To: cylinder team
Subject: kick-off, small double-acting air cylinder

Machine builders who buy our valves also want the cylinder that pushes, pulls and clamps on their fixtures. We will make 50,000 a year. Factory cost must stay under 16 dollars.

**What it must fit (ISO 15552 brackets already in use)**
- Mounting faces 119 ± 0.4 mm apart. At each end, four M6 threads on a 32.5 mm square, with full thread down to 16 mm below the face.
- Centring bosses 30 d11, 4 mm long at the rear and at least that in front.
- Rod thread M10 x 1.25, 22 mm from tip to shoulder. Retracted, the shoulder stands 26 ± 1.4 mm from the front face.
- Stroke 25 mm, +2 / 0. G1/8 ports.
- Two of our magnetic position switches, adjustable along the stroke. Each drops into a T-slot with a 5.2 mm mouth, 6.9 mm wide inside and 4.8 mm deep.
- Installed section within 50 x 50 mm.

**What it must do**
- Theoretical force at 6 bar: at least 430 N out and 370 N back.
- Start unloaded at 1 bar. Relief valves on the lines open at 12 bar, so it must also work and hold at that.
- Carry loads up to 15 kg at up to 0.5 m/s. Braking must be spread over at least the last 15 mm at each end and be adjustable from outside with a screwdriver. The load may still touch the stop at 0.2 m/s.
- Take 25 N of side load at the rod's tip.
- Run 5 million double strokes without oiling or service.

**Where it works**
- Machine halls at -10 to 70 °C, with dust and coolant mist. The exposed rod must not rust.
- Many sit on moving arms, so mass must stay under 650 g.
- It ships with its ports closed against dirt, and the fitter opens them by hand.

Processes and suppliers are open.

## Design

**What the brief comes down to**

At 12 bar the air pushes with 965 N on a 32 mm bore, and each cover carries the same. A 15 kg load at 0.5 m/s holds 1.9 J; at 0.2 m/s it brings 0.3 J to the stop. Braking has to fit into 25 mm of stroke.

**Design decisions**

1. **The bracket and the force leave one bore.** A 25 mm bore gives 295 N at 6 bar, too little. A 40 mm bore has a radius of 20 mm, but M6 cover screws in line with the mounting threads reach in to 19.98 mm, so it breaks into them. A 32 mm bore gives 804 mm² x 0.6 MPa = 483 N.

2. **A 12 mm rod.** It leaves 691 mm² and 415 N for the return. A 16 mm rod would leave 362 N, under the target. The rod is ground 420 stainless steel because of the mist. At its thread relief, 8.2 mm across, 965 N makes 18 MPa.

3. **One profile as barrel, screw channels and switch rail.** A round tube with four tie rods would also fit, but it needs separate switch brackets. An extrusion in 6063-T6 brings both T-slots and the screw channels with it, which serves the cost aim. Its section of about 670 mm² over 63 mm weighs 115 g. In steel it would weigh 330 g and take the cylinder past 650 g, and steel would screen the magnet. The thinnest wall under pressure, below the slots, is about 1.9 mm: 1.2 MPa x 16 / 1.9 = 10 MPa at 12 bar, and 55 MPa at the cushion's estimated peak of 65 bar.

4. **Cover screws that carry the mounting threads.** The standard puts mounting threads in the corners, where the cover screws also want to be. So each M6 screw has a 22 mm long head, tapped M6 inside, that ends 0.5 mm below the face. The bracket then pulls on steel and not on cast threads. The price is the first 4.5 mm, which is recess and hexagon socket: 11.5 mm of full thread remains. Each shank carries 241 N at 12 bar, against about 4.2 kN of clamping from 5 Nm.

5. **Braking with trapped air.** Bumpers alone would have to take 1.9 J, plus the work of the air still pushing, in about 3 mm. Instead, a 16 mm sleeve on each side of the piston enters a seal in the cover 16.8 mm before the end. The trapped air acts on 603 mm². To stop the load against 6 bar it needs a mean of (483 N + 1.9 J / 16.8 mm) / 603 mm², about 10 bar. At 12 bar with the needle shut, the peak may reach an estimated 65 bar: 3.9 kN on the cover, or 1 kN on each screw, and up to 3.1 kN through the rod, which makes 59 MPa at its thread relief. On the way out, up to 3.0 kN pulls on the piston screw, against about 4.2 kN of clamping. Tightening scatter and settling can use up that margin, so this joint still needs a fatigue sum.

6. **A cushion seal that is also the check valve.** With a fixed seal, supply air would first reach only the end of the rear sleeve: 201 mm², or 121 N at 6 bar. So the seal floats 0.6 mm in its groove. Trapped air seats it; supply air lifts it and flows round it through a ring of 27 mm² as moulded, or an estimated 23 mm² once the sleeve spreads it, against 15.9 mm² in the port's 4.5 mm throat. Six notches in the bumper lead the air on to the piston face.

7. **A needle that cannot leave.** Trapped air goes through a 1.5 mm bypass to a 1.8 mm orifice, where a brass cone sets the gap. The M4 x 0.5 thread gives two turns from shut to a staked retainer. An O-ring seals the needle and holds its setting.

8. **Soft stops.** TPU bumpers 3 mm high land on the covers' spigots. Their pads cover 200 mm², so 965 N makes 4.8 MPa.

9. **Plastic on metal, greased for life.** An acetal bush in the nose and an acetal ring on the piston take the side load. Extended, the tip is 68 mm beyond the bush and the two supports are 52 mm apart, so 25 N becomes 33 N on the ring and 58 N on the bush. That is 0.6 MPa on the bush. TPU lips, moulded to stand 0.35 mm into what they seal, stay tight at low pressure, and a wiper keeps dust out.

10. **A nose that uses the room before the shoulder.** Bush and rod seal sit in an 18 mm nose. The rod's spanner flats start 20 mm from the face, so they stay outside.

11. **Cast covers.** Milling the front cover from a 46 x 46 x 51 mm block starts with 290 g of aluminium, most of it chips. At 100,000 covers a year, die-casting in A380 pays for its dies. Hollows from both ends save mass. Both covers share one layout, and the cushion seals, needles, sleeves and bumpers are the same at both ends, again for cost.

**Making**

- Barrel: extruded, sawn, faced, fine bored, tapped, anodised. Channels come out at tap size; lead-ins protect the seals.
- Covers: die-cast with 1° of draft, seats for rod, sleeve and barrel turned in one chucking, milled, painted with the seats masked.
- Cover screws: cold headed in 23MnB4, thread rolled, drilled, tapped, hardened, zinc plated.
- Rod: turned, flats milled, running face ground.
- Piston (6061-T6), needles and retainers (brass C360): turned from bar.
- Sleeves, guide ring and bush (acetal), seals and bumpers (TPU), port plugs (LDPE): injection moulded, with gates off the sealing edges.
- Bought: NBR O-rings, ferrite magnet halves, M10 x 1.25 thin nut, M6 x 30 piston screw, spring washer.

**Assembly**

1. Push the pinched bush into the front cover from its pocket, and snap in the rod seal from the nose.
2. Fit cushion seal, O-ring and needle with its own O-ring to each cover; stake the retainers.
3. Fit O-ring, magnet halves, guide ring and lip seals to the piston, then the rear bumper and sleeve.
4. Slide the front sleeve and bumper onto the rod, then the piston, and screw it on with washer and threadlocker.
5. Screw the rear cover to the barrel and slide in the greased piston.
6. Pass the front cover over the rod on a fitting cone and tighten its screws.
7. Add the nut, test for leaks, set the needles, press in the plugs.

**Check against the brief**

- Mounting faces, threads, bosses, ports: met; 119 mm, full thread to 16 mm, bosses 29.9 mm across, 4 mm long behind and 10.5 mm in front, where a narrower nose follows.
- Rod end: met; 22 mm from tip to shoulder, shoulder at 26 mm, or about 25.5 mm with the bumper squeezed at 12 bar (estimate).
- Stroke: met at nominal sizes; 25.2 mm between unsqueezed bumpers, and about 26 mm when 12 bar squeezes them (estimate). Only 0.2 mm is left for tolerances at the short end, so the tolerances must be added up, the piston shortened if they exceed it, and first parts checked.
- Switches: slots met, two to the given section along the barrel; that the magnet trips the switches is to be tested.
- Section: met; 45.4 mm square.
- Force: met; 483 N out, 415 N back.
- Start at 1 bar: to be tested; 69 N is available on the weaker side, against an estimated 17 N of friction.
- 12 bar: to be tested; the cover screws have ample margin by the sums above, the castings need a proof test. Fatigue at the cushion's peak is still to be worked out for the castings, the barrel's slot corners and the piston screw.
- Braking length: met; 16.8 mm at each end, adjustable with a screwdriver.
- 15 kg at 0.5 m/s, and 0.2 m/s at the stop: to be tested. **This is the weak spot.** With a heavy load, 12 bar and the needle shut, I estimate peaks of 65 bar. The cushion seal should stay seated to about 70 bar when hot, and that rests on an assumed stiffness. So close a margin isn't proof: the TPU must be measured at 70 °C, and the seal made stiffer if it gives way.
- Side load: not shown yet; 0.6 MPa at 0.5 m/s is 0.3 MPa·m/s on the bush, to be compared with the greased acetal's limit at 70 °C; wear belongs to the life test.
- 5 million double strokes, -10 to 70 °C, dust and coolant mist: to be tested, with a TPU grade chosen to resist the coolant.
- Rust: to be tested in coolant mist; the rod is stainless, but its nut is zinc-plated steel.
- Mass: met; specified at 533 g, about 550 g when the pieces are summed.
- Closed ports: met; plugs with pull tabs.
- Cost: not costed; the 16 dollars stay open until parts, dies and assembly are priced. The extrusion, the castings, the double-duty screws and the shared parts serve it.

design.py (build123d, millimetres) builds the pieces and their assembly, and ends with product, the parts list, where each made piece names the folder of its shop programs. Its other words: bodies: what moves as one, the first standing still; joins: how the copies of a body hold; joints: a tree, each at 0 in the pose drawn; holds_by: the pair that keeps a setting, or hand, or load; loose: taken away before the rest moves; flexible: thin and springy; stops: copies that meet at the end of a range; order: each copy with the way it comes from, and how far; show: about six seconds of the product at work; comes_out: pulls right out; yearly: how many are made in a year; spec: the ratings, loads, sizes and flows of such a product.

FILE: design.py
"""Double-acting ISO 15552 profile air cylinder with adjustable cushions and a magnetic piston."""
from math import copysign, pi, radians, sqrt, tan

from build123d import *


# Standard faces, ISO 15552
BORE, STROKE, RATED_BAR = 32, 25, 12
LENGTH = 94 + STROKE
TRAVEL = STROKE + 0.2  # within the standard's +2 / 0
BOLT_SQUARE, M6, MOUNT_DEPTH = 32.5, 6, 16  # mounting threads
BOSS_D, BOSS_L, NOSE_L = 29.9, 4, 18  # centring bosses, 30 d11
ROD_D, ROD_OUT = 12, 26  # WH, from the front face to the shoulder
THREAD_D, THREAD_PITCH, THREAD_L = 10, 1.25, 22  # M10x1.25
FLATS_AF, FLATS_L = 10, 6
PORT_D, PORT_PITCH, PORT_DRILL = 9.728, 0.907, 8.8  # G1/8, ISO 228

# Barrel; a flute is its flank's corners from the lobe inward, and the height of its crown
COVER_L = 28
BARREL_L = LENGTH - 2 * COVER_L
BARREL_SIDE, LOBE_R, PROFILE_R = 44.4, 6, 0.4
BARREL_FLANK, BARREL_CROWN = [(15.2, BARREL_SIDE / 2), (13.6, 20.5), (9.2, 17.3)], 18.5
CHANNEL_D, CHANNEL_THREAD = 5, 15
LEAD_IN, LEAD_ANGLE = 1, 30  # for the seals
SLOT_PITCH, SLOT_MOUTH, SLOT_W, SLOT_LIP, SLOT_DEPTH = 15, 5.2, 6.9, 1.2, 4.8  # for 5 mm drop-in T-slot switches

# Covers; z runs from the mounting face into the barrel, the port looks along +x
SIDE, DRAFT, CORE_DRAFT, CAST_R, EDGE_R = 45.4, 1, 2, 1, 0.6
COVER_FLANK, COVER_CROWN = [(13.4, SIDE / 2), (7.8, 16.8)], 18.4
NOSE_STEP, NOSE_D = 10.5, 28.8
SPIGOT_D, SPIGOT_L = BORE - 0.1, 5
SPIGOT_END = COVER_L + SPIGOT_L
CORD, GLAND_DEPTH, GLAND_W = 1.5, 1.2, 2  # O-rings of covers and piston
COVER_RING_D, COVER_RING_Z = 29.5, COVER_L + SPIGOT_L / 2
POCKET_D, POCKET_FLOOR, POCKET_DRAFT = 18, 3, 1.5  # cushion pocket
MOUTH_D, CUSHION_GROOVE_D, CUSHION_GROOVE_W, CUSHION_Z = 18.8, 22, 5, 26.5
COUNTERBORE_D, CLEAR_D, SCREW_SEAT = 9.6, 6.6, 22.5
PORT_Y, PORT_Z = 5.25, 19.5
PORT_FACE, SPOT_D = 22.2, 15
PORT_THREAD, PORT_DEPTH, THROAT_D, THROAT_END = 10.5, 12, 4.5, 1  # 8 of full thread and the tap's lead
NOSE_BORE, NOSE_MOUTH_D, LEDGE_BREAK = 14.5, 16, 0.2
BUSH_SEAT_D, BUSH_SEAT_W, BUSH_Z = 15.2, 8, -9
SEAL_GROOVE_D, SEAL_GROOVE_W, SEAL_Z = 18, 5, -15.5
RECESS_D, RECESS_DRAFT = 23, 5  # cores out the rear boss
SIDE_HOLLOW_W, HOLLOW_DRAFT = 4.2, 2.5
SIDE_HOLLOWS = [(18.1, -5.2, 4, 0, 13), (18.1, 2.6, 8.6, 0, 13), (19.1, -5.5, 7, COVER_L, 24)]  # x, y, length, mouth, floor
LOBE_HOLLOW_R, LOBE_HOLLOW_W, LOBE_HOLLOW_L, LOBE_HOLLOW_DEPTH = 19.8, 7.6, 8.8, 22
PORT_WALL = 2.4  # left standing in the hollows next to port and needle
BREAK = 0.3

# Cushion throttle; heights are along x from the cylinder's axis
NEEDLE_Y, NEEDLE_Z, ORIFICE_D = -7, 18.5, 1.8
BYPASS_D, BYPASS_SPOT_D = 1.5, 3.2  # the countersink reaches past the bumper's rim
BYPASS_R = (CUSHION_GROOVE_D + BORE - 2 * GLAND_DEPTH) / 4  # midway between the spigot's two grooves
BYPASS_X = sqrt(BYPASS_R**2 - NEEDLE_Y**2)
SEAT_X, NEEDLE_THREAD_X, GLAND_X, RETAINER_X = 9, 11.3, 16.9, 20.8
GLAND_MOUTH_D, GLAND_DRILL, REAM_SHORT = 6.7, 5.8, 0.5  # the mouth leads the O-ring in
NEEDLE_D, NEEDLE_PITCH, NEEDLE_TURNS, NEEDLE_BORE = 4, 0.5, 2, 6  # M4x0.5
RETAINER_D, RETAINER_BORE, RETAINER_L, RETAINER_PLAY = 8, 4.3, 0.8, 0.15
STAKE_BORE = 7.2  # the rim that is staked over the retainer
PUNCH_D, PUNCH_DEPTH = 9, 0.25  # a flat ring punch presses that rim down and inward

# Needle; z = 0 where its cone meets the seat
CONE_ANGLE, CONE_HALF, NEEDLE_RELIEF_D, NEEDLE_RELIEF_W = 15, 1.2, 3.2, 1
THREAD_START = NEEDLE_THREAD_X + 2.5 * NEEDLE_PITCH - SEAT_X  # with its chamfer, 3 pitches above the tap's tip when the cone seats
TIP_D, SHANK_D = (ORIFICE_D + way * 2 * CONE_HALF * tan(radians(CONE_ANGLE)) for way in (-1, 1))
HEAD_D, HEAD_L, STEM_L, DRIVE_W, DRIVE_DEPTH = NEEDLE_BORE - 0.1, 2.8, 1.3, 1, 1
HEAD_CHAMFER = 0.4  # lets the cone seat before the head bottoms
HEAD_TOP = RETAINER_X - SEAT_X - NEEDLE_TURNS * NEEDLE_PITCH
NEEDLE_RING_D, NEEDLE_CORD, NEEDLE_ROOT_D, NEEDLE_GLAND_W = 4.2, 1, 4.4, 1.4

# Cover screw; z = 0 under the head
SCREW_HEAD_D, SCREW_HEAD_L, SCREW_L, SOCKET_AF, SOCKET_DEPTH, SCREW_HOLE = 9, 22, 18, 6.1, 4, 19.5  # for a 6 mm ISO 2936 key
TAP_LEAD, SCREW_RUNOUT = 2.5, 1.5
SCREW_TAP = MOUNT_DEPTH + TAP_LEAD - (SCREW_SEAT - SCREW_HEAD_L)  # full thread to ISO 15552's BG below the mounting face

# Piston; z = 0 in its middle, the rod toward +z
BUMPER_D, BUMPER_H, BUMPER_WEB, PAD_BORE, PADS, NOTCH_W = 26.5, 3, 1.3, 19.5, 6, 2.5
BEAD_D, BEAD_H = 12, 0.7  # on the bumper's web; it seals the sleeve to the piston
PISTON_L = LENGTH - TRAVEL - 2 * (SPIGOT_END + BUMPER_H)
PISTON_D, PISTON_HOLE, ROD_SEAT, HUB_L = 31.2, 6.4, 6, 3.5
LIP_ROOT_D, LIP_GROOVE_W, LIP_Z = 24, 3.7, 5.5
GUIDE_ROOT_D, GUIDE_GROOVE_W, GUIDE_D, GUIDE_W, GUIDE_GAP = 29, 8, 31.8, 7.7, 1.5
MAGNET_BORE, MAGNET_D, MAGNET_W, MAGNET_PLAY = 22, 28.5, 4, 0.1
MAGNET_ROOT_D = MAGNET_BORE - 2 * MAGNET_PLAY
PISTON_SCREW_L, CAP_D, CAP_L, CAP_AF, CAP_SOCKET = 30, 10, 6, 5, 3.3  # ISO 4762 M6
WASHER_BORE, WASHER_D, WASHER_T = 6.4, 12, 0.5  # DIN 137, tightened flat
SLEEVE_D, SLEEVE_L, SLEEVE_LEAD, SLEEVE_TIP_D, MOULD_DRAFT = 16, 22.5, 2, 14, 0.5
SLEEVE_BORE, SLEEVE_HOLE, SLEEVE_GAP = ROD_D + 0.2, 10.2, 1.7
PISTON_RING_D = 9.5

# Rod; z = 0 at its inner end
PISTON_AT = SPIGOT_END + BUMPER_H + PISTON_L / 2
ROD_AT = PISTON_AT + PISTON_L / 2 - ROD_SEAT
SHOULDER = LENGTH + ROD_OUT - ROD_AT
ROD_L = SHOULDER + THREAD_L
NECK_SEAT_D, NECK_D, NECK_L = 10, 9.96, ROD_SEAT + HUB_L
ROD_TAP, ROD_HOLE = 13.5, 17
RELIEF_D, RELIEF_W = 8.2, 2  # thread relief
TIP_CHAMFER = 1.2
NUT_AF, NUT_T, NUT_GAP = 17, 5, 0.6  # DIN 439 B

# Rod bush; z = 0 in its middle
BUSH_BORE, BUSH_L, BUSH_GAP = ROD_D + 0.2, BUSH_SEAT_W - 0.3, 2.5

# Lip seals as moulded, standing into what they press on; z = 0 at the heel
PRELOAD, HEEL_GAP, LIP_ROOT_T, LIP_T, LIP_EDGE = 0.35, 0.15, 0.8, 0.65, 0.4
PISTON_SEAL_L, PISTON_HEEL = LIP_GROOVE_W - 0.5, 1.3
ROD_SEAL_L, ROD_HEEL, WIPER_L = SEAL_GROOVE_W - 0.5, 2, 2.3
PIPS, PIP_D, PIP_TOP = 4, 1, ROD_SEAL_L + 0.1
CHECK_D, CHECK_L, CHECK_HEEL = 21.2, 5.8, 3.6  # cushion seal
LUGS, LUG_W, LUG_H, LUG_R = 6, 2.5, 0.8, 10.7
CHECK_FLOAT = CUSHION_GROOVE_W - CHECK_HEEL - LUG_H

# Port plug; z = 0 on the port's face
FLANGE_D, FLANGE_T, TAB_L, TAB_W, TAB_LIFT, TAB_T, GRIP_L, GRIP_TOP = 14, 2.5, 23, 8, 0.6, 1.3, 6, 3.2
PLUG_D, PLUG_L, PLUG_TAPER, PLUG_WALL = PORT_DRILL + 0.5, 5, 4, 1  # grips the crests of the G1/8 thread

CUT = Mode.SUBTRACT
STANDING = (Align.CENTER, Align.CENTER, Align.MIN)


def disc(d, z0, z1, mode=Mode.ADD):
    with Locations((0, 0, (z0 + z1) / 2)):
        Cylinder(d / 2, abs(z1 - z0), mode=mode)


def revolved(points, mode=Mode.ADD):
    with BuildSketch(Plane.XZ) as section:
        Polygon(*points, align=None)
    revolve(section.sketch, Axis.Z, mode=mode)


def ring(inner, outer, z, width, mode=Mode.ADD):
    revolved([(inner / 2, z), (outer / 2, z), (outer / 2, z + width), (inner / 2, z + width)], mode)


def drafted(d, z0, z1, draft, tip_r=0, mode=Mode.ADD):
    """A boss or core that is d across at z0 and narrows toward z1."""
    with BuildPart() as pin:
        revolved([(0, z0), (d / 2, z0), (d / 2 - abs(z1 - z0) * tan(radians(draft)), z1), (0, z1)])
        if tip_r:
            fillet(pin.edges().filter_by(GeomType.CIRCLE).sort_by(SortBy.RADIUS)[0], tip_r)
    add(pin.part, mode=mode)


def drilled(d, z0, z1):
    """A blind hole from z0 to z1, with the point of a 140 degree drill beyond."""
    point = d / 2 * tan(radians(20)) * (1 if z1 > z0 else -1)
    revolved([(0, z0), (d / 2, z0), (d / 2, z1), (0, z1 + point)], CUT)


def rims(part, d, *levels):
    circles = part.edges().filter_by(GeomType.CIRCLE)
    return [e for e in circles if abs(2 * e.radius - d) < 1e-3 and any(abs(e.arc_center.Z - z) < 1e-3 for z in levels)]


def corners():
    return GridLocations(BOLT_SQUARE, BOLT_SQUARE, 2, 2)


def fluted_square(side, flank, crown, root_r):
    """Four corner lobes, with a crowned flute on each side but the port's."""
    other = [(-x, y) for x, y in flank]
    with BuildSketch() as flute:
        with BuildLine():
            Polyline(*flank[::-1], (0, side), *other)
            ThreePointArc(other[-1], (0, crown), flank[-1])
        make_face()
        fillet(flute.vertices().group_by(Axis.Y)[0], root_r)
    with BuildSketch() as outline:
        RectangleRounded(side, side, LOBE_R)
        with PolarLocations(0, 3, angular_range=270):
            add(flute.sketch, mode=CUT)
    return outline.sketch


def barrel_section(bore):
    face = BARREL_SIDE / 2
    with BuildSketch() as section:
        add(fluted_square(BARREL_SIDE, BARREL_FLANK, BARREL_CROWN, CAST_R))
        with Locations((face - SLOT_DEPTH, 0)), GridLocations(0, SLOT_PITCH, 1, 2):
            RectangleRounded(SLOT_DEPTH - SLOT_LIP, SLOT_W, PROFILE_R, align=(Align.MIN, Align.CENTER), mode=CUT)
            Rectangle(SLOT_DEPTH, SLOT_MOUTH, align=(Align.MIN, Align.CENTER), mode=CUT)
        lips = [v for v in section.vertices() if v.X > face - 2 * SLOT_LIP and abs(abs(v.Y) - SLOT_PITCH / 2) < SLOT_MOUTH / 2 + 1e-3]
        ridges = [v for v in section.vertices() if tuple(sorted(round(abs(c), 3) for c in (v.X, v.Y))) in BARREL_FLANK]
        fillet(lips + ridges, PROFILE_R)
        Circle(bore / 2, mode=CUT)
        with corners():
            Circle(CHANNEL_D / 2, mode=CUT)
    return section.sketch


def make_barrel():
    with BuildPart() as barrel:
        extrude(barrel_section(BORE), BARREL_L)
        for end, way in ((0, 1), (BARREL_L, -1)):
            drafted(BORE + 2 * LEAD_IN * tan(radians(LEAD_ANGLE)), end, end + way * 2 * LEAD_IN, LEAD_ANGLE, mode=CUT)
            with corners():
                disc(M6, end, end + way * CHANNEL_THREAD, CUT)
                drafted(M6 + 2 * BREAK, end, end + way * 2 * LEAD_IN, LEAD_ANGLE, mode=CUT)
    return barrel.part


def cover_block():
    """What both castings share: the lobed block, drafted from the joint face."""
    with BuildPart() as block:
        with BuildSketch(Plane((0, 0, COVER_L), x_dir=(1, 0, 0), z_dir=(0, 0, -1))):
            add(fluted_square(SIDE, COVER_FLANK, COVER_CROWN, CAST_R))
        extrude(amount=COVER_L, taper=DRAFT)
        fillet(block.edges().group_by(Axis.Z)[0], EDGE_R)
    return block.part


def hollow(width, length, mouth, floor):
    """A cored pocket with draft and round corners; its core begins 1 outside the mouth."""
    way = 1 if floor > mouth else -1
    with BuildPart() as core:
        with BuildSketch(Plane((0, 0, mouth - way), x_dir=(1, 0, 0), z_dir=(0, 0, way))):
            Rectangle(width, length)
        extrude(amount=abs(floor - mouth) + 1, taper=HOLLOW_DRAFT)
        fillet([e for e in core.edges() if way * (e.center().Z - mouth) > 0], CAST_R)
    add(core.part, mode=CUT)


def core_out():
    """Lightens the port side, and the lobes between screws and boss."""
    for x, y, length, mouth, floor in SIDE_HOLLOWS:
        with Locations((x, y)):
            hollow(SIDE_HOLLOW_W, length, mouth, floor)
    for angle, wall in ((45, PORT_WALL), (135, 0), (225, 0), (315, -PORT_WALL)):
        with Locations(Rot(Z=angle) * Pos(LOBE_HOLLOW_R, wall / 2)):
            hollow(LOBE_HOLLOW_W, LOBE_HOLLOW_L - abs(wall), 0, LOBE_HOLLOW_DEPTH)


PORT = Location((0, PORT_Y, PORT_Z), (0, 90, 0))
THROTTLE = Location((0, NEEDLE_Y, NEEDLE_Z), (0, 90, 0))


def stake_rim():
    under, pressed = RETAINER_X + RETAINER_L, PORT_FACE - PUNCH_DEPTH
    with Locations(THROTTLE):
        disc(RETAINER_D, under, pressed)
        disc(STAKE_BORE, under, pressed, CUT)
        disc(PUNCH_D, pressed, PORT_FACE, CUT)


def cover(staked):
    """The block with spigot, cushion pocket, screw holes, port and throttle."""
    with BuildPart() as body:
        add(cover_block())
        core_out()
        disc(SPIGOT_D, COVER_L, SPIGOT_END)
        chamfer(rims(body, SPIGOT_D, SPIGOT_END), BREAK)
        ring(BORE - 2 * GLAND_DEPTH, BORE, COVER_RING_Z - GLAND_W / 2, GLAND_W, CUT)
        drafted(POCKET_D, CUSHION_Z, POCKET_FLOOR, POCKET_DRAFT, CAST_R, CUT)
        disc(MOUTH_D, CUSHION_Z, SPIGOT_END, CUT)
        chamfer(rims(body, MOUTH_D, SPIGOT_END), BREAK)
        disc(CUSHION_GROOVE_D, CUSHION_Z, CUSHION_Z + CUSHION_GROOVE_W, CUT)
        with corners():
            disc(COUNTERBORE_D, 0, SCREW_SEAT, CUT)
            disc(CLEAR_D, SCREW_SEAT, COVER_L, CUT)
        with Locations(PORT):
            for d, bottom in ((SPOT_D, PORT_FACE), (PORT_D, PORT_FACE - PORT_THREAD),
                              (PORT_DRILL, PORT_FACE - PORT_DEPTH), (THROAT_D, THROAT_END)):
                disc(d, bottom, SIDE, CUT)
            drafted(PORT_D + BREAK, PORT_FACE, PORT_FACE - LEAD_IN, 45, mode=CUT)
        with Locations(THROTTLE):
            for d, bottom in ((SPOT_D, PORT_FACE), (RETAINER_D, RETAINER_X), (NEEDLE_BORE, GLAND_X),
                              (GLAND_DRILL, GLAND_X - REAM_SHORT), (NEEDLE_D, NEEDLE_THREAD_X),
                              (NEEDLE_D - NEEDLE_PITCH, SEAT_X), (ORIFICE_D, THROAT_END)):
                disc(d, bottom, SIDE, CUT)
            drafted(GLAND_MOUTH_D, RETAINER_X, RETAINER_X - LEAD_IN, LEAD_ANGLE, mode=CUT)
        if staked:
            stake_rim()
        with Locations((BYPASS_X, NEEDLE_Y)):
            disc(BYPASS_D, NEEDLE_Z, SPIGOT_END, CUT)
            drafted(BYPASS_SPOT_D, SPIGOT_END, SPIGOT_END - LEAD_IN, 45, mode=CUT)
    return body.part


def make_rear_cover(staked=True):
    with BuildPart() as rear:
        add(cover(staked))
        disc(BOSS_D, -BOSS_L, 0)
        chamfer(rims(rear, BOSS_D, -BOSS_L), BREAK)
        drafted(RECESS_D, -BOSS_L, 0, RECESS_DRAFT, CAST_R, CUT)
    return rear.part


def make_front_cover(staked=True):
    with BuildPart() as front:
        add(cover(staked))
        disc(BOSS_D, -NOSE_STEP, 0)
        chamfer(rims(front, BOSS_D, -NOSE_STEP), BREAK)
        drafted(NOSE_D, -NOSE_STEP, -NOSE_L, CORE_DRAFT, EDGE_R)
        disc(NOSE_BORE, -NOSE_L, CUSHION_Z, CUT)
        disc(BUSH_SEAT_D, BUSH_Z, BUSH_Z + BUSH_SEAT_W, CUT)
        disc(SEAL_GROOVE_D, SEAL_Z, SEAL_Z + SEAL_GROOVE_W, CUT)
        chamfer(rims(front, NOSE_BORE, SEAL_Z), LEDGE_BREAK)
        drafted(NOSE_MOUTH_D, -NOSE_L, SEAL_Z, LEAD_ANGLE, mode=CUT)
    return front.part


def make_cover_screw():
    with BuildPart() as screw:
        disc(SCREW_HEAD_D, 0, SCREW_HEAD_L)
        disc(M6, -SCREW_L, 0)
        chamfer(rims(screw, SCREW_HEAD_D, SCREW_HEAD_L), BREAK)
        chamfer(rims(screw, M6, -SCREW_L), 2 * BREAK)
        with BuildSketch(Plane.XY.offset(SCREW_HEAD_L)):
            RegularPolygon(SOCKET_AF / 2, 6, major_radius=False)
        extrude(amount=-SOCKET_DEPTH, mode=CUT)
        disc(M6, SCREW_HEAD_L - SCREW_TAP, SCREW_HEAD_L - SOCKET_DEPTH, CUT)
        drilled(CHANNEL_D, SCREW_HEAD_L, SCREW_HEAD_L - SCREW_HOLE)
    return screw.part


def make_piston_rod():
    with BuildPart() as rod:
        disc(NECK_D, 0, NECK_L)
        disc(ROD_D, NECK_L, SHOULDER)
        disc(RELIEF_D, SHOULDER, SHOULDER + RELIEF_W)
        disc(THREAD_D, SHOULDER + RELIEF_W, ROD_L)
        chamfer(rims(rod, THREAD_D, ROD_L), TIP_CHAMFER)
        chamfer(rims(rod, NECK_D, 0) + rims(rod, ROD_D, SHOULDER), BREAK)
        with Locations((0, 0, SHOULDER - FLATS_L)), GridLocations(0, FLATS_AF + ROD_D, 1, 2):
            Box(ROD_D, ROD_D, FLATS_L, align=STANDING, mode=CUT)
        disc(M6, 0, ROD_TAP, CUT)
        drilled(CHANNEL_D, 0, ROD_HOLE)
    return rod.part


def make_piston():
    face = PISTON_L / 2
    with BuildPart() as piston:
        disc(PISTON_D, -face, face)
        disc(NECK_D, -face - HUB_L, -face)
        chamfer(rims(piston, PISTON_D, -face, face), BREAK)
        for z in (LIP_Z, -LIP_Z - LIP_GROOVE_W):
            ring(LIP_ROOT_D, BORE, z, LIP_GROOVE_W, CUT)
        ring(GUIDE_ROOT_D, BORE, -GUIDE_GROOVE_W / 2, GUIDE_GROOVE_W, CUT)
        ring(MAGNET_ROOT_D, BORE, -MAGNET_W / 2 - MAGNET_PLAY, MAGNET_W + 2 * MAGNET_PLAY, CUT)
        disc(PISTON_HOLE, -face - HUB_L, face, CUT)
        disc(NECK_SEAT_D, face - ROD_SEAT, face, CUT)
        chamfer(rims(piston, NECK_SEAT_D, face), BREAK)
        ring(PISTON_HOLE, NECK_SEAT_D + 2 * GLAND_DEPTH, face - (ROD_SEAT + GLAND_W) / 2, GLAND_W, CUT)
    return piston.part


def make_bumper():
    """z = 0 on the piston's face. The sleeve holds its web; notches between the pads let air onto the piston at rest."""
    with BuildPart() as bumper:
        ring(NECK_SEAT_D, BUMPER_D, 0, BUMPER_WEB)
        ring(PAD_BORE, BUMPER_D, 0, BUMPER_H)
        with Locations((0, 0, BUMPER_WEB)):
            with PolarLocations((PAD_BORE + BUMPER_D) / 4, PADS, start_angle=180 / PADS):
                Box(2 * NOTCH_W, NOTCH_W, BUMPER_H, align=STANDING, mode=CUT)
            Torus(BEAD_D / 2, BEAD_H)
    return bumper.part


def make_cushion_sleeve():
    """z = 0 on the piston's face. The bumper's bead presses its floor against the rod's shoulder, or the washer."""
    slope = tan(radians(MOULD_DRAFT))
    full = SLEEVE_L - SLEEVE_LEAD
    with BuildPart() as sleeve:
        revolved([(SLEEVE_HOLE / 2, SLEEVE_GAP), (SLEEVE_D / 2, SLEEVE_GAP), (SLEEVE_D / 2 - full * slope, full),
                  (SLEEVE_TIP_D / 2, SLEEVE_L), (SLEEVE_HOLE / 2, SLEEVE_L)])
        drafted(SLEEVE_BORE, HUB_L, SLEEVE_L, -MOULD_DRAFT, mode=CUT)
    return sleeve.part


def slit_band(bore, outside, width, gap):
    with BuildPart() as band:
        ring(bore, outside, -width / 2, width)
        with Locations((-outside / 2, 0)):
            Box(bore, gap, width, mode=CUT)
    return band.part


def make_guide_ring():
    return slit_band(GUIDE_ROOT_D, GUIDE_D, GUIDE_W, GUIDE_GAP)

def make_rod_bush():
    """Pinched shut it passes the nose's bore, and springs open between two metal shoulders."""
    return slit_band(BUSH_BORE, BUSH_SEAT_D, BUSH_L, BUSH_GAP)


def lip(d, way, root, tip):
    """Presses outward (way 1) or inward (-1) on diameter d. Its edge stands back from its end, where the mould parts."""
    edge = tip - copysign(LIP_EDGE, tip - root)
    outline = [(-HEEL_GAP, root), (PRELOAD, edge), (PRELOAD - LIP_EDGE / 2, tip), (PRELOAD - LIP_T, tip), (-HEEL_GAP - LIP_ROOT_T, root)]
    revolved([(d / 2 + way * out, z) for out, z in outline])


def u_cup(bore, outside, heel, length):
    """Only the lips are squeezed; the heel is clear of both walls."""
    ring(bore + 2 * HEEL_GAP, outside - 2 * HEEL_GAP, 0, heel)
    lip(bore, -1, heel, length)
    lip(outside, 1, heel, length)


def make_piston_seal():
    with BuildPart() as seal:
        u_cup(LIP_ROOT_D, BORE, PISTON_HEEL, PISTON_SEAL_L)
    return seal.part


def make_rod_seal():
    """A cup with a wiper. Pips in the cup keep the lips off the groove's wall; one of them takes the gate."""
    with BuildPart() as seal:
        u_cup(ROD_D, SEAL_GROOVE_D, ROD_HEEL, ROD_SEAL_L)
        lip(ROD_D, -1, 0, -WIPER_L)
        with PolarLocations((ROD_D + SEAL_GROOVE_D) / 4, PIPS):
            drafted(PIP_D, ROD_HEEL, PIP_TOP, DRAFT)
    return seal.part


def make_cushion_seal():
    """A check valve that floats in its groove. Trapped air presses its heel on the pocket's rim and its lip on the sleeve;
    supply air lifts it onto its lugs and passes round its back."""
    with BuildPart() as seal:
        ring(SLEEVE_D + 2 * HEEL_GAP, CHECK_D, 0, CHECK_HEEL)
        lip(SLEEVE_D, -1, CHECK_HEEL, CHECK_L)
        with Locations((0, 0, CHECK_HEEL)), PolarLocations(LUG_R, LUGS, start_angle=180 / LUGS):
            Box(LUG_R - SLEEVE_D / 2 - PRELOAD, LUG_W, LUG_H, align=(Align.MAX, Align.CENTER, Align.MIN))
    return seal.part


def make_needle():
    under_head = HEAD_TOP - HEAD_L
    with BuildPart() as needle:
        drafted(SHANK_D, CONE_HALF, -CONE_HALF, CONE_ANGLE)
        disc(SHANK_D, CONE_HALF, THREAD_START)
        disc(NEEDLE_D, THREAD_START, HEAD_TOP + STEM_L)
        chamfer(rims(needle, NEEDLE_D, THREAD_START), BREAK)
        disc(HEAD_D, under_head, HEAD_TOP)
        chamfer(rims(needle, HEAD_D, under_head), HEAD_CHAMFER)
        ring(NEEDLE_RELIEF_D, HEAD_D, under_head - NEEDLE_RELIEF_W, NEEDLE_RELIEF_W, CUT)
        ring(NEEDLE_ROOT_D, NEEDLE_BORE, HEAD_TOP - (HEAD_L + NEEDLE_GLAND_W) / 2, NEEDLE_GLAND_W, CUT)
        with Locations((0, 0, HEAD_TOP + STEM_L - DRIVE_DEPTH)):
            Box(HEAD_D, DRIVE_W, DRIVE_DEPTH, align=STANDING, mode=CUT)
    return needle.part


def make_needle_retainer():
    with BuildPart() as retainer:
        ring(RETAINER_BORE, RETAINER_D - RETAINER_PLAY, 0, RETAINER_L)
    return retainer.part


def make_port_plug():
    with BuildPart() as plug:
        disc(FLANGE_D, 0, FLANGE_T)
        fillet(rims(plug, FLANGE_D, FLANGE_T), BREAK)
        with BuildSketch(Plane.XZ):
            Polygon((0, TAB_LIFT), (TAB_L, TAB_LIFT), (TAB_L - BREAK, GRIP_TOP), (TAB_L - GRIP_L / 2, GRIP_TOP),
                    (TAB_L - GRIP_L, TAB_LIFT + TAB_T), (0, TAB_LIFT + TAB_T), align=None)
        extrude(amount=TAB_W / 2, both=True)
        drafted(PLUG_D, 0, -PLUG_L, PLUG_TAPER, EDGE_R)
        drafted(PLUG_D - 2 * PLUG_WALL, FLANGE_T, PLUG_WALL - PLUG_L, PLUG_TAPER, BREAK, CUT)
    return plug.part


def make_magnet_half():
    with BuildPart() as magnet:
        ring(MAGNET_BORE, MAGNET_D, -MAGNET_W / 2, MAGNET_W)
        split(bisect_by=Plane.YZ)
    return magnet.part


def make_o_ring(bore, cord):
    with BuildPart() as o_ring:
        Torus((bore + cord) / 2, cord / 2)
    return o_ring.part


def make_rod_nut():
    with BuildPart() as nut:
        with BuildSketch():
            RegularPolygon(NUT_AF / 2, 6, major_radius=False)
        extrude(amount=NUT_T)
        reach = NUT_AF / 2 + NUT_T / 2 / tan(radians(30))
        revolved([(THREAD_D / 2, 0), (NUT_AF / 2 - BREAK, 0), (reach - BREAK, NUT_T / 2), (NUT_AF / 2 - BREAK, NUT_T),
                  (THREAD_D / 2, NUT_T)], Mode.INTERSECT)
    return nut.part


def make_piston_screw():
    with BuildPart() as screw:
        disc(CAP_D, 0, CAP_L)
        disc(M6, -PISTON_SCREW_L, 0)
        chamfer(rims(screw, CAP_D, CAP_L) + rims(screw, M6, -PISTON_SCREW_L), 2 * BREAK)
        with BuildSketch(Plane.XY.offset(CAP_L)):
            RegularPolygon(CAP_AF / 2, 6, major_radius=False)
        extrude(amount=-CAP_SOCKET, mode=CUT)
    return screw.part


def make_spring_washer():
    with BuildPart() as washer:
        ring(WASHER_BORE, WASHER_D, 0, WASHER_T)
    return washer.part


def forward(y):
    """On the cylinder's axis, y from the rear mounting face, with z toward the rod's tip."""
    return Location((0, y, SIDE / 2), (-90, 0, 0))


def backward(y):
    return Location((0, y, SIDE / 2), (90, 0, 0))


REAR, FRONT = ENDS = forward(0), backward(LENGTH)
HUB_END = PISTON_AT - PISTON_L / 2 - HUB_L
NEEDLES = [end * THROTTLE * Pos(Z=SEAT_X + NEEDLE_TURNS * NEEDLE_PITCH / 2) for end in ENDS]  # set half open
PORTS = [end * PORT * Pos(Z=PORT_FACE) for end in ENDS]

if __name__ == "__main__":
    cover_screw, cushion_seal, sleeve = make_cover_screw(), make_cushion_seal(), make_cushion_sleeve()
    piston_seal, magnet, plug = make_piston_seal(), make_magnet_half(), make_port_plug()
    needle, retainer, bumper = make_needle(), make_needle_retainer(), make_bumper()
    cover_ring, needle_ring = make_o_ring(COVER_RING_D, CORD), make_o_ring(NEEDLE_RING_D, NEEDLE_CORD)
    assembly = Compound(children=[
        forward(COVER_L) * make_barrel(),  # Barrel-1
        REAR * make_rear_cover(),  # Rear cover-1
        FRONT * make_front_cover(),  # Front cover-1
        *[end * at * Pos(Z=SCREW_SEAT) * Rot(X=180) * cover_screw for end in ENDS for at in corners()],  # Cover screw
        *[end * Pos(Z=COVER_RING_Z) * cover_ring for end in ENDS],  # Cover O-ring
        *[end * Pos(Z=CUSHION_Z) * cushion_seal for end in ENDS],  # Cushion seal
        *[at * needle for at in NEEDLES],  # Needle
        *[at * Pos(Z=HEAD_TOP - HEAD_L / 2) * needle_ring for at in NEEDLES],  # Needle O-ring
        *[end * THROTTLE * Pos(Z=RETAINER_X) * retainer for end in ENDS],  # Needle retainer
        FRONT * Pos(Z=BUSH_Z + BUSH_SEAT_W / 2) * make_rod_bush(),  # Rod bush-1
        FRONT * Pos(Z=SEAL_Z) * make_rod_seal(),  # Rod seal-1
        forward(ROD_AT) * make_piston_rod(),  # Piston rod-1
        forward(LENGTH + ROD_OUT + NUT_GAP) * make_rod_nut(),  # Rod nut-1
        forward(PISTON_AT) * make_piston(),  # Piston-1
        forward(ROD_AT + ROD_SEAT / 2) * make_o_ring(PISTON_RING_D, CORD),  # Piston O-ring-1
        backward(PISTON_AT - PISTON_L / 2) * bumper,  # Bumper-1
        forward(PISTON_AT + PISTON_L / 2) * bumper,  # Bumper-2
        backward(PISTON_AT - LIP_Z) * piston_seal,  # Piston seal-1
        forward(PISTON_AT + LIP_Z) * piston_seal,  # Piston seal-2
        *[forward(PISTON_AT) * Rot(Z=turn) * magnet for turn in (0, 180)],  # Magnet half
        forward(PISTON_AT) * make_guide_ring(),  # Guide ring-1
        backward(PISTON_AT - PISTON_L / 2) * sleeve,  # Cushion sleeve-1
        forward(PISTON_AT + PISTON_L / 2) * sleeve,  # Cushion sleeve-2
        backward(HUB_END) * make_spring_washer(),  # Spring washer-1
        backward(HUB_END - WASHER_T) * make_piston_screw(),  # Piston screw-1
        PORTS[0] * Rot(Z=180) * plug,  # Port plug-1
        PORTS[1] * plug,  # Port plug-2
    ])

AHEAD, BEHIND, RIGHT, LEFT = [0, 1, 0], [0, -1, 0], [1, 0, 0], [-1, 0, 0]
SIDES = [(1, "rear", "Rear cover-1"), (2, "front", "Front cover-1")]
NEEDLE_SWING = 180 * NEEDLE_TURNS
NUT_HOME, NUT_OFF = (360 * travel / THREAD_PITCH for travel in (-NUT_GAP, THREAD_L - NUT_GAP))


def put(copies, way, travel):
    return {"put": copies if isinstance(copies, list) else [copies], "from": way, "travel": travel}


def thread(male, d, pitch, z0, z1, at=Location()):
    return {"male": male, "d": d, "pitch": pitch, "from": (at * Pos(Z=z0)).position, "to": (at * Pos(Z=z1)).position}


def cover_steps(n, inward):
    return [put(f"Cushion seal-{n}", inward, 15), put(f"Cover O-ring-{n}", inward, 15),
            put(f"@needle {n}", RIGHT, 20), put(f"Needle retainer-{n}", RIGHT, 10)]


def cycle(seconds):
    """Out and back; supply air lifts one cushion seal while the other seats."""
    return [{"move": {"rear check": CHECK_FLOAT, "front check": 0}, "seconds": 0.15}, {"move": {"stroke.slide": TRAVEL}, "seconds": seconds},
            {"move": {"rear check": 0, "front check": CHECK_FLOAT}, "seconds": 0.15}, {"move": {"stroke.slide": 0}, "seconds": seconds}]


COVER = {"material": "aluminium A380", "finish": "#a3a6ab paint", "set": True,
         "threads": [thread(False, PORT_D, PORT_PITCH, PORT_FACE, PORT_FACE - PORT_THREAD, PORT),
                     thread(False, NEEDLE_D, NEEDLE_PITCH, GLAND_X - REAM_SHORT, NEEDLE_THREAD_X, THROTTLE)]}
IN_PORT = [(at * Pos(Z=-PORT_THREAD)).position for at in PORTS]
IN_CHAMBER = [(end * Pos(-(BUMPER_D + BORE) / 4, 0, SPIGOT_END + BUMPER_H / 2)).position for end in ENDS]

product = {
    "name": "Profile air cylinder, 32 x 25",
    "yearly": 50000,
    "pieces": {
        "Barrel": {"folder": "barrel", "material": "aluminium 6063-T6", "finish": "aluminium",
                   "threads": [thread(False, M6, 1, z, z + CHANNEL_THREAD, at) for z in (0, BARREL_L - CHANNEL_THREAD) for at in corners()]},
        "Rear cover": {"folder": "rear_cover", **COVER},
        "Front cover": {"folder": "front_cover", **COVER},
        "Cover screw": {"folder": "cover_screw", "material": "bolt steel 23MnB4", "finish": "zinc steel",
                        "threads": [thread(True, M6, 1, -SCREW_L, -SCREW_RUNOUT),
                                    thread(False, M6, 1, SCREW_HEAD_L - SOCKET_DEPTH, SCREW_HEAD_L - SCREW_TAP)]},
        "Piston rod": {"folder": "piston_rod", "material": "stainless steel 420", "finish": "stainless steel",
                       "threads": [thread(True, THREAD_D, THREAD_PITCH, ROD_L, SHOULDER + RELIEF_W), thread(False, M6, 1, 0, ROD_TAP)]},
        "Piston": {"folder": "piston", "material": "aluminium 6061-T6", "finish": "aluminium"},
        "Needle": {"folder": "needle", "material": "brass C360", "finish": "brass",
                   "threads": [thread(True, NEEDLE_D, NEEDLE_PITCH, THREAD_START, HEAD_TOP - HEAD_L - NEEDLE_RELIEF_W)]},
        "Needle retainer": {"folder": "needle_retainer", "material": "brass C360", "finish": "brass"},
        "Cushion sleeve": {"folder": "cushion_sleeve", "material": "acetal (POM)", "finish": "white plastic"},
        "Guide ring": {"folder": "guide_ring", "material": "acetal (POM)", "finish": "white plastic", "flexible": True},
        "Rod bush": {"folder": "rod_bush", "material": "acetal (POM)", "finish": "white plastic", "flexible": True},
        "Bumper": {"folder": "bumper", "material": "TPU", "finish": "#2f5f9e plastic"},
        "Piston seal": {"folder": "piston_seal", "material": "TPU", "finish": "#2f5f9e plastic"},
        "Rod seal": {"folder": "rod_seal", "material": "TPU", "finish": "#30343a plastic"},
        "Cushion seal": {"folder": "cushion_seal", "material": "TPU", "finish": "#2f5f9e plastic"},
        "Port plug": {"folder": "port_plug", "material": "LDPE", "finish": "#d6d5cf plastic"},  # translucent
        "Rod nut": {"bought": "DIN 439 B thin nut M10x1.25", "material": "steel", "finish": "zinc steel",
                    "threads": [thread(False, THREAD_D, THREAD_PITCH, 0, NUT_T)]},
        "Piston screw": {"bought": f"ISO4762 M6x{PISTON_SCREW_L}", "finish": "zinc steel"},
        "Spring washer": {"bought": "DIN137 M6", "finish": "zinc steel"},
        "Cover O-ring": {"bought": f"ORING {COVER_RING_D}x{CORD}", "material": "rubber NBR"},
        "Piston O-ring": {"bought": f"ORING {PISTON_RING_D}x{CORD}", "material": "rubber NBR"},
        "Needle O-ring": {"bought": f"ORING {NEEDLE_RING_D}x{NEEDLE_CORD}", "material": "rubber NBR"},
        "Magnet half": {"bought": f"bonded ferrite half-ring magnet {MAGNET_D} x {MAGNET_BORE} x {MAGNET_W}",
                        "material": "ferrite", "finish": "dark grey plastic", "grams": 2},  # ordered to size, magnetised along the axis
    },
    "bodies": {
        "housing": ["Barrel-1"],
        "rod": ["Piston rod-1", "Piston-1", "Piston O-ring-1", "Piston seal-1", "Piston seal-2", "Magnet half-1", "Magnet half-2",
                "Guide ring-1", "Bumper-1", "Bumper-2", "Cushion sleeve-1", "Cushion sleeve-2", "Spring washer-1",
                "Piston screw-1"],
        "nut": ["Rod nut-1"],
        **{f"{side} needle": [f"Needle-{n}", f"Needle O-ring-{n}"] for n, side, _ in SIDES},
        **{f"{side} seal": [f"Cushion seal-{n}"] for n, side, _ in SIDES},
        **{f"{side} plug": [f"Port plug-{n}"] for n, side, _ in SIDES},
    },
    # Piston screw and cover screws are tightened to 5 Nm and also held by threadlocker
    "joins": [["Rod seal-1", "Front cover-1", "snap"], *[[name, f"Needle retainer-{n}", "stake"] for n, _, name in SIDES]],
    "joints": [
        {"name": "stroke", "type": "turn-slide", "on": "housing", "moves": "rod", "at": forward(PISTON_AT).position,
         "axis": AHEAD, "range": [0, TRAVEL], "holds_by": "load"},  # air moves and holds it; the rod turns freely
        {"name": "lock nut", "type": "screw", "on": "rod", "moves": "nut", "at": forward(LENGTH + ROD_OUT).position, "axis": AHEAD,
         "pitch": THREAD_PITCH, "range": [NUT_HOME, NUT_OFF], "comes_out": True},
        *[{"name": f"{side} cushion", "type": "screw", "on": "housing", "moves": f"{side} needle", "at": NEEDLES[n - 1].position,
           "axis": RIGHT, "pitch": NEEDLE_PITCH, "range": [-NEEDLE_SWING, NEEDLE_SWING],
           "holds_by": [f"Needle O-ring-{n}", name]} for n, side, name in SIDES],
        *[{"name": f"{side} check", "type": "slide", "on": "housing", "moves": f"{side} seal", "at": (ENDS[n - 1] * Pos(Z=CUSHION_Z)).position,
           "axis": (AHEAD, BEHIND)[n - 1], "range": [0, CHECK_FLOAT], "holds_by": "load"} for n, side, _ in SIDES],
        *[{"name": f"{side} unplug", "type": "slide", "on": "housing", "moves": f"{side} plug", "at": PORTS[n - 1].position,
           "axis": RIGHT, "range": [0, 15], "loose": True} for n, side, _ in SIDES],  # wedged in the thread's crests
    ],
    "stops": [
        *[{"joint": "stroke.slide", "at": TRAVEL * (n - 1), "between": [f"Bumper-{n}", name]} for n, _, name in SIDES],
        *[{"joint": f"{side} check", "at": at, "between": [f"Cushion seal-{n}", name]} for n, side, name in SIDES for at in (0, CHECK_FLOAT)],
        {"joint": "lock nut", "at": NUT_HOME, "between": ["Rod nut-1", "Piston rod-1"]},
        *[{"joint": f"{side} cushion", "at": -NEEDLE_SWING, "between": [f"Needle-{n}", name]} for n, side, name in SIDES],
        *[{"joint": f"{side} cushion", "at": NEEDLE_SWING, "between": [f"Needle-{n}", f"Needle retainer-{n}"]} for n, side, _ in SIDES],
    ],
    "order": [
        *[{"group": f"needle {n}", "steps": [{"put": [f"Needle-{n}"]}, put(f"Needle O-ring-{n}", RIGHT, 10)]} for n in (1, 2)],
        {"group": "rear end", "steps": [{"put": ["Rear cover-1"]}, *cover_steps(1, AHEAD)]},
        {"group": "front end", "steps": [{"put": ["Front cover-1"]}, put("Rod bush-1", BEHIND, 45), put("Rod seal-1", AHEAD, 15),
                                         *cover_steps(2, BEHIND)]},  # the seals are pinched oval to go in
        {"group": "piston", "steps": [
            {"put": ["Piston-1"]}, put("Piston O-ring-1", AHEAD, 10), put("Magnet half-1", RIGHT, 20), put("Magnet half-2", LEFT, 20),
            put("Guide ring-1", AHEAD, 20), put("Piston seal-1", BEHIND, 15), put("Piston seal-2", AHEAD, 10),
            put("Bumper-1", BEHIND, 10), put("Cushion sleeve-1", BEHIND, 10)]},
        {"group": "rod", "steps": [
            {"put": ["Piston rod-1"]}, put("Cushion sleeve-2", BEHIND, 35), put("Bumper-2", BEHIND, 15),
            put("@piston", BEHIND, 15), put("Spring washer-1", BEHIND, 25), put("Piston screw-1", BEHIND, 55)]},
        {"put": ["Barrel-1"]},
        put("@rear end", BEHIND, 20),
        put([f"Cover screw-{n}" for n in (1, 2, 3, 4)], BEHIND, 45),
        put("@rod", AHEAD, 90),
        put("@front end", AHEAD, 90),  # over a fitting cone that shields the seal from thread and flats
        put([f"Cover screw-{n}" for n in (5, 6, 7, 8)], AHEAD, 45),
        put("Rod nut-1", AHEAD, 25),
        put(["Port plug-1", "Port plug-2"], RIGHT, 15),
    ],
    "show": [
        {"move": {"rear unplug": 15, "front unplug": 15}, "seconds": 0.8},
        *cycle(0.8),
        {"move": {"rear cushion": -180, "front cushion": -180}, "seconds": 0.8},
        *cycle(1.2),
    ],
    "spec": {
        "size": [None, BOSS_L + LENGTH + ROD_OUT + THREAD_L, SIDE], "grams": 533,
        "mates": [["Rear cover-1", "G1/8"], ["Front cover-1", "G1/8"], ["Piston rod-1", "M10x1.25"],
                  ["Cover screw-1", "M6"], ["Cover screw-5", "M6"]],
        "loads": [*[{"in": name, "bar": RATED_BAR} for name in ("Barrel-1", "Rear cover-1", "Front cover-1")],
                  {"on": "Piston rod-1", "newtons": round(RATED_BAR / 10 * pi * BORE**2 / 4), "way": AHEAD,
                   "at": forward(ROD_AT + ROD_L).position}],
        "flows": [
            # Supply at the start of a stroke: round the lifted cushion seal, even with the needle shut
            *[{"of": "air", "bar": RATED_BAR, "in": IN_PORT[n - 1], "out": IN_CHAMBER[n - 1], "bore": 4,
               "open": {"stroke.slide": TRAVEL * (n - 1), f"{side} check": CHECK_FLOAT, f"{side} cushion": -NEEDLE_SWING}}
              for n, side, _ in SIDES],
            # Exhaust through the throttle while the cushion works
            *[{"of": "air", "bar": RATED_BAR, "in": IN_CHAMBER[n - 1], "out": IN_PORT[n - 1],
               "open": {"stroke.slide": TRAVEL * (n - 1), f"{side} cushion": NEEDLE_SWING},
               "shut": {"stroke.slide": TRAVEL * (n - 1), f"{side} cushion": -NEEDLE_SWING}} for n, side, _ in SIDES],
        ],
    },
}
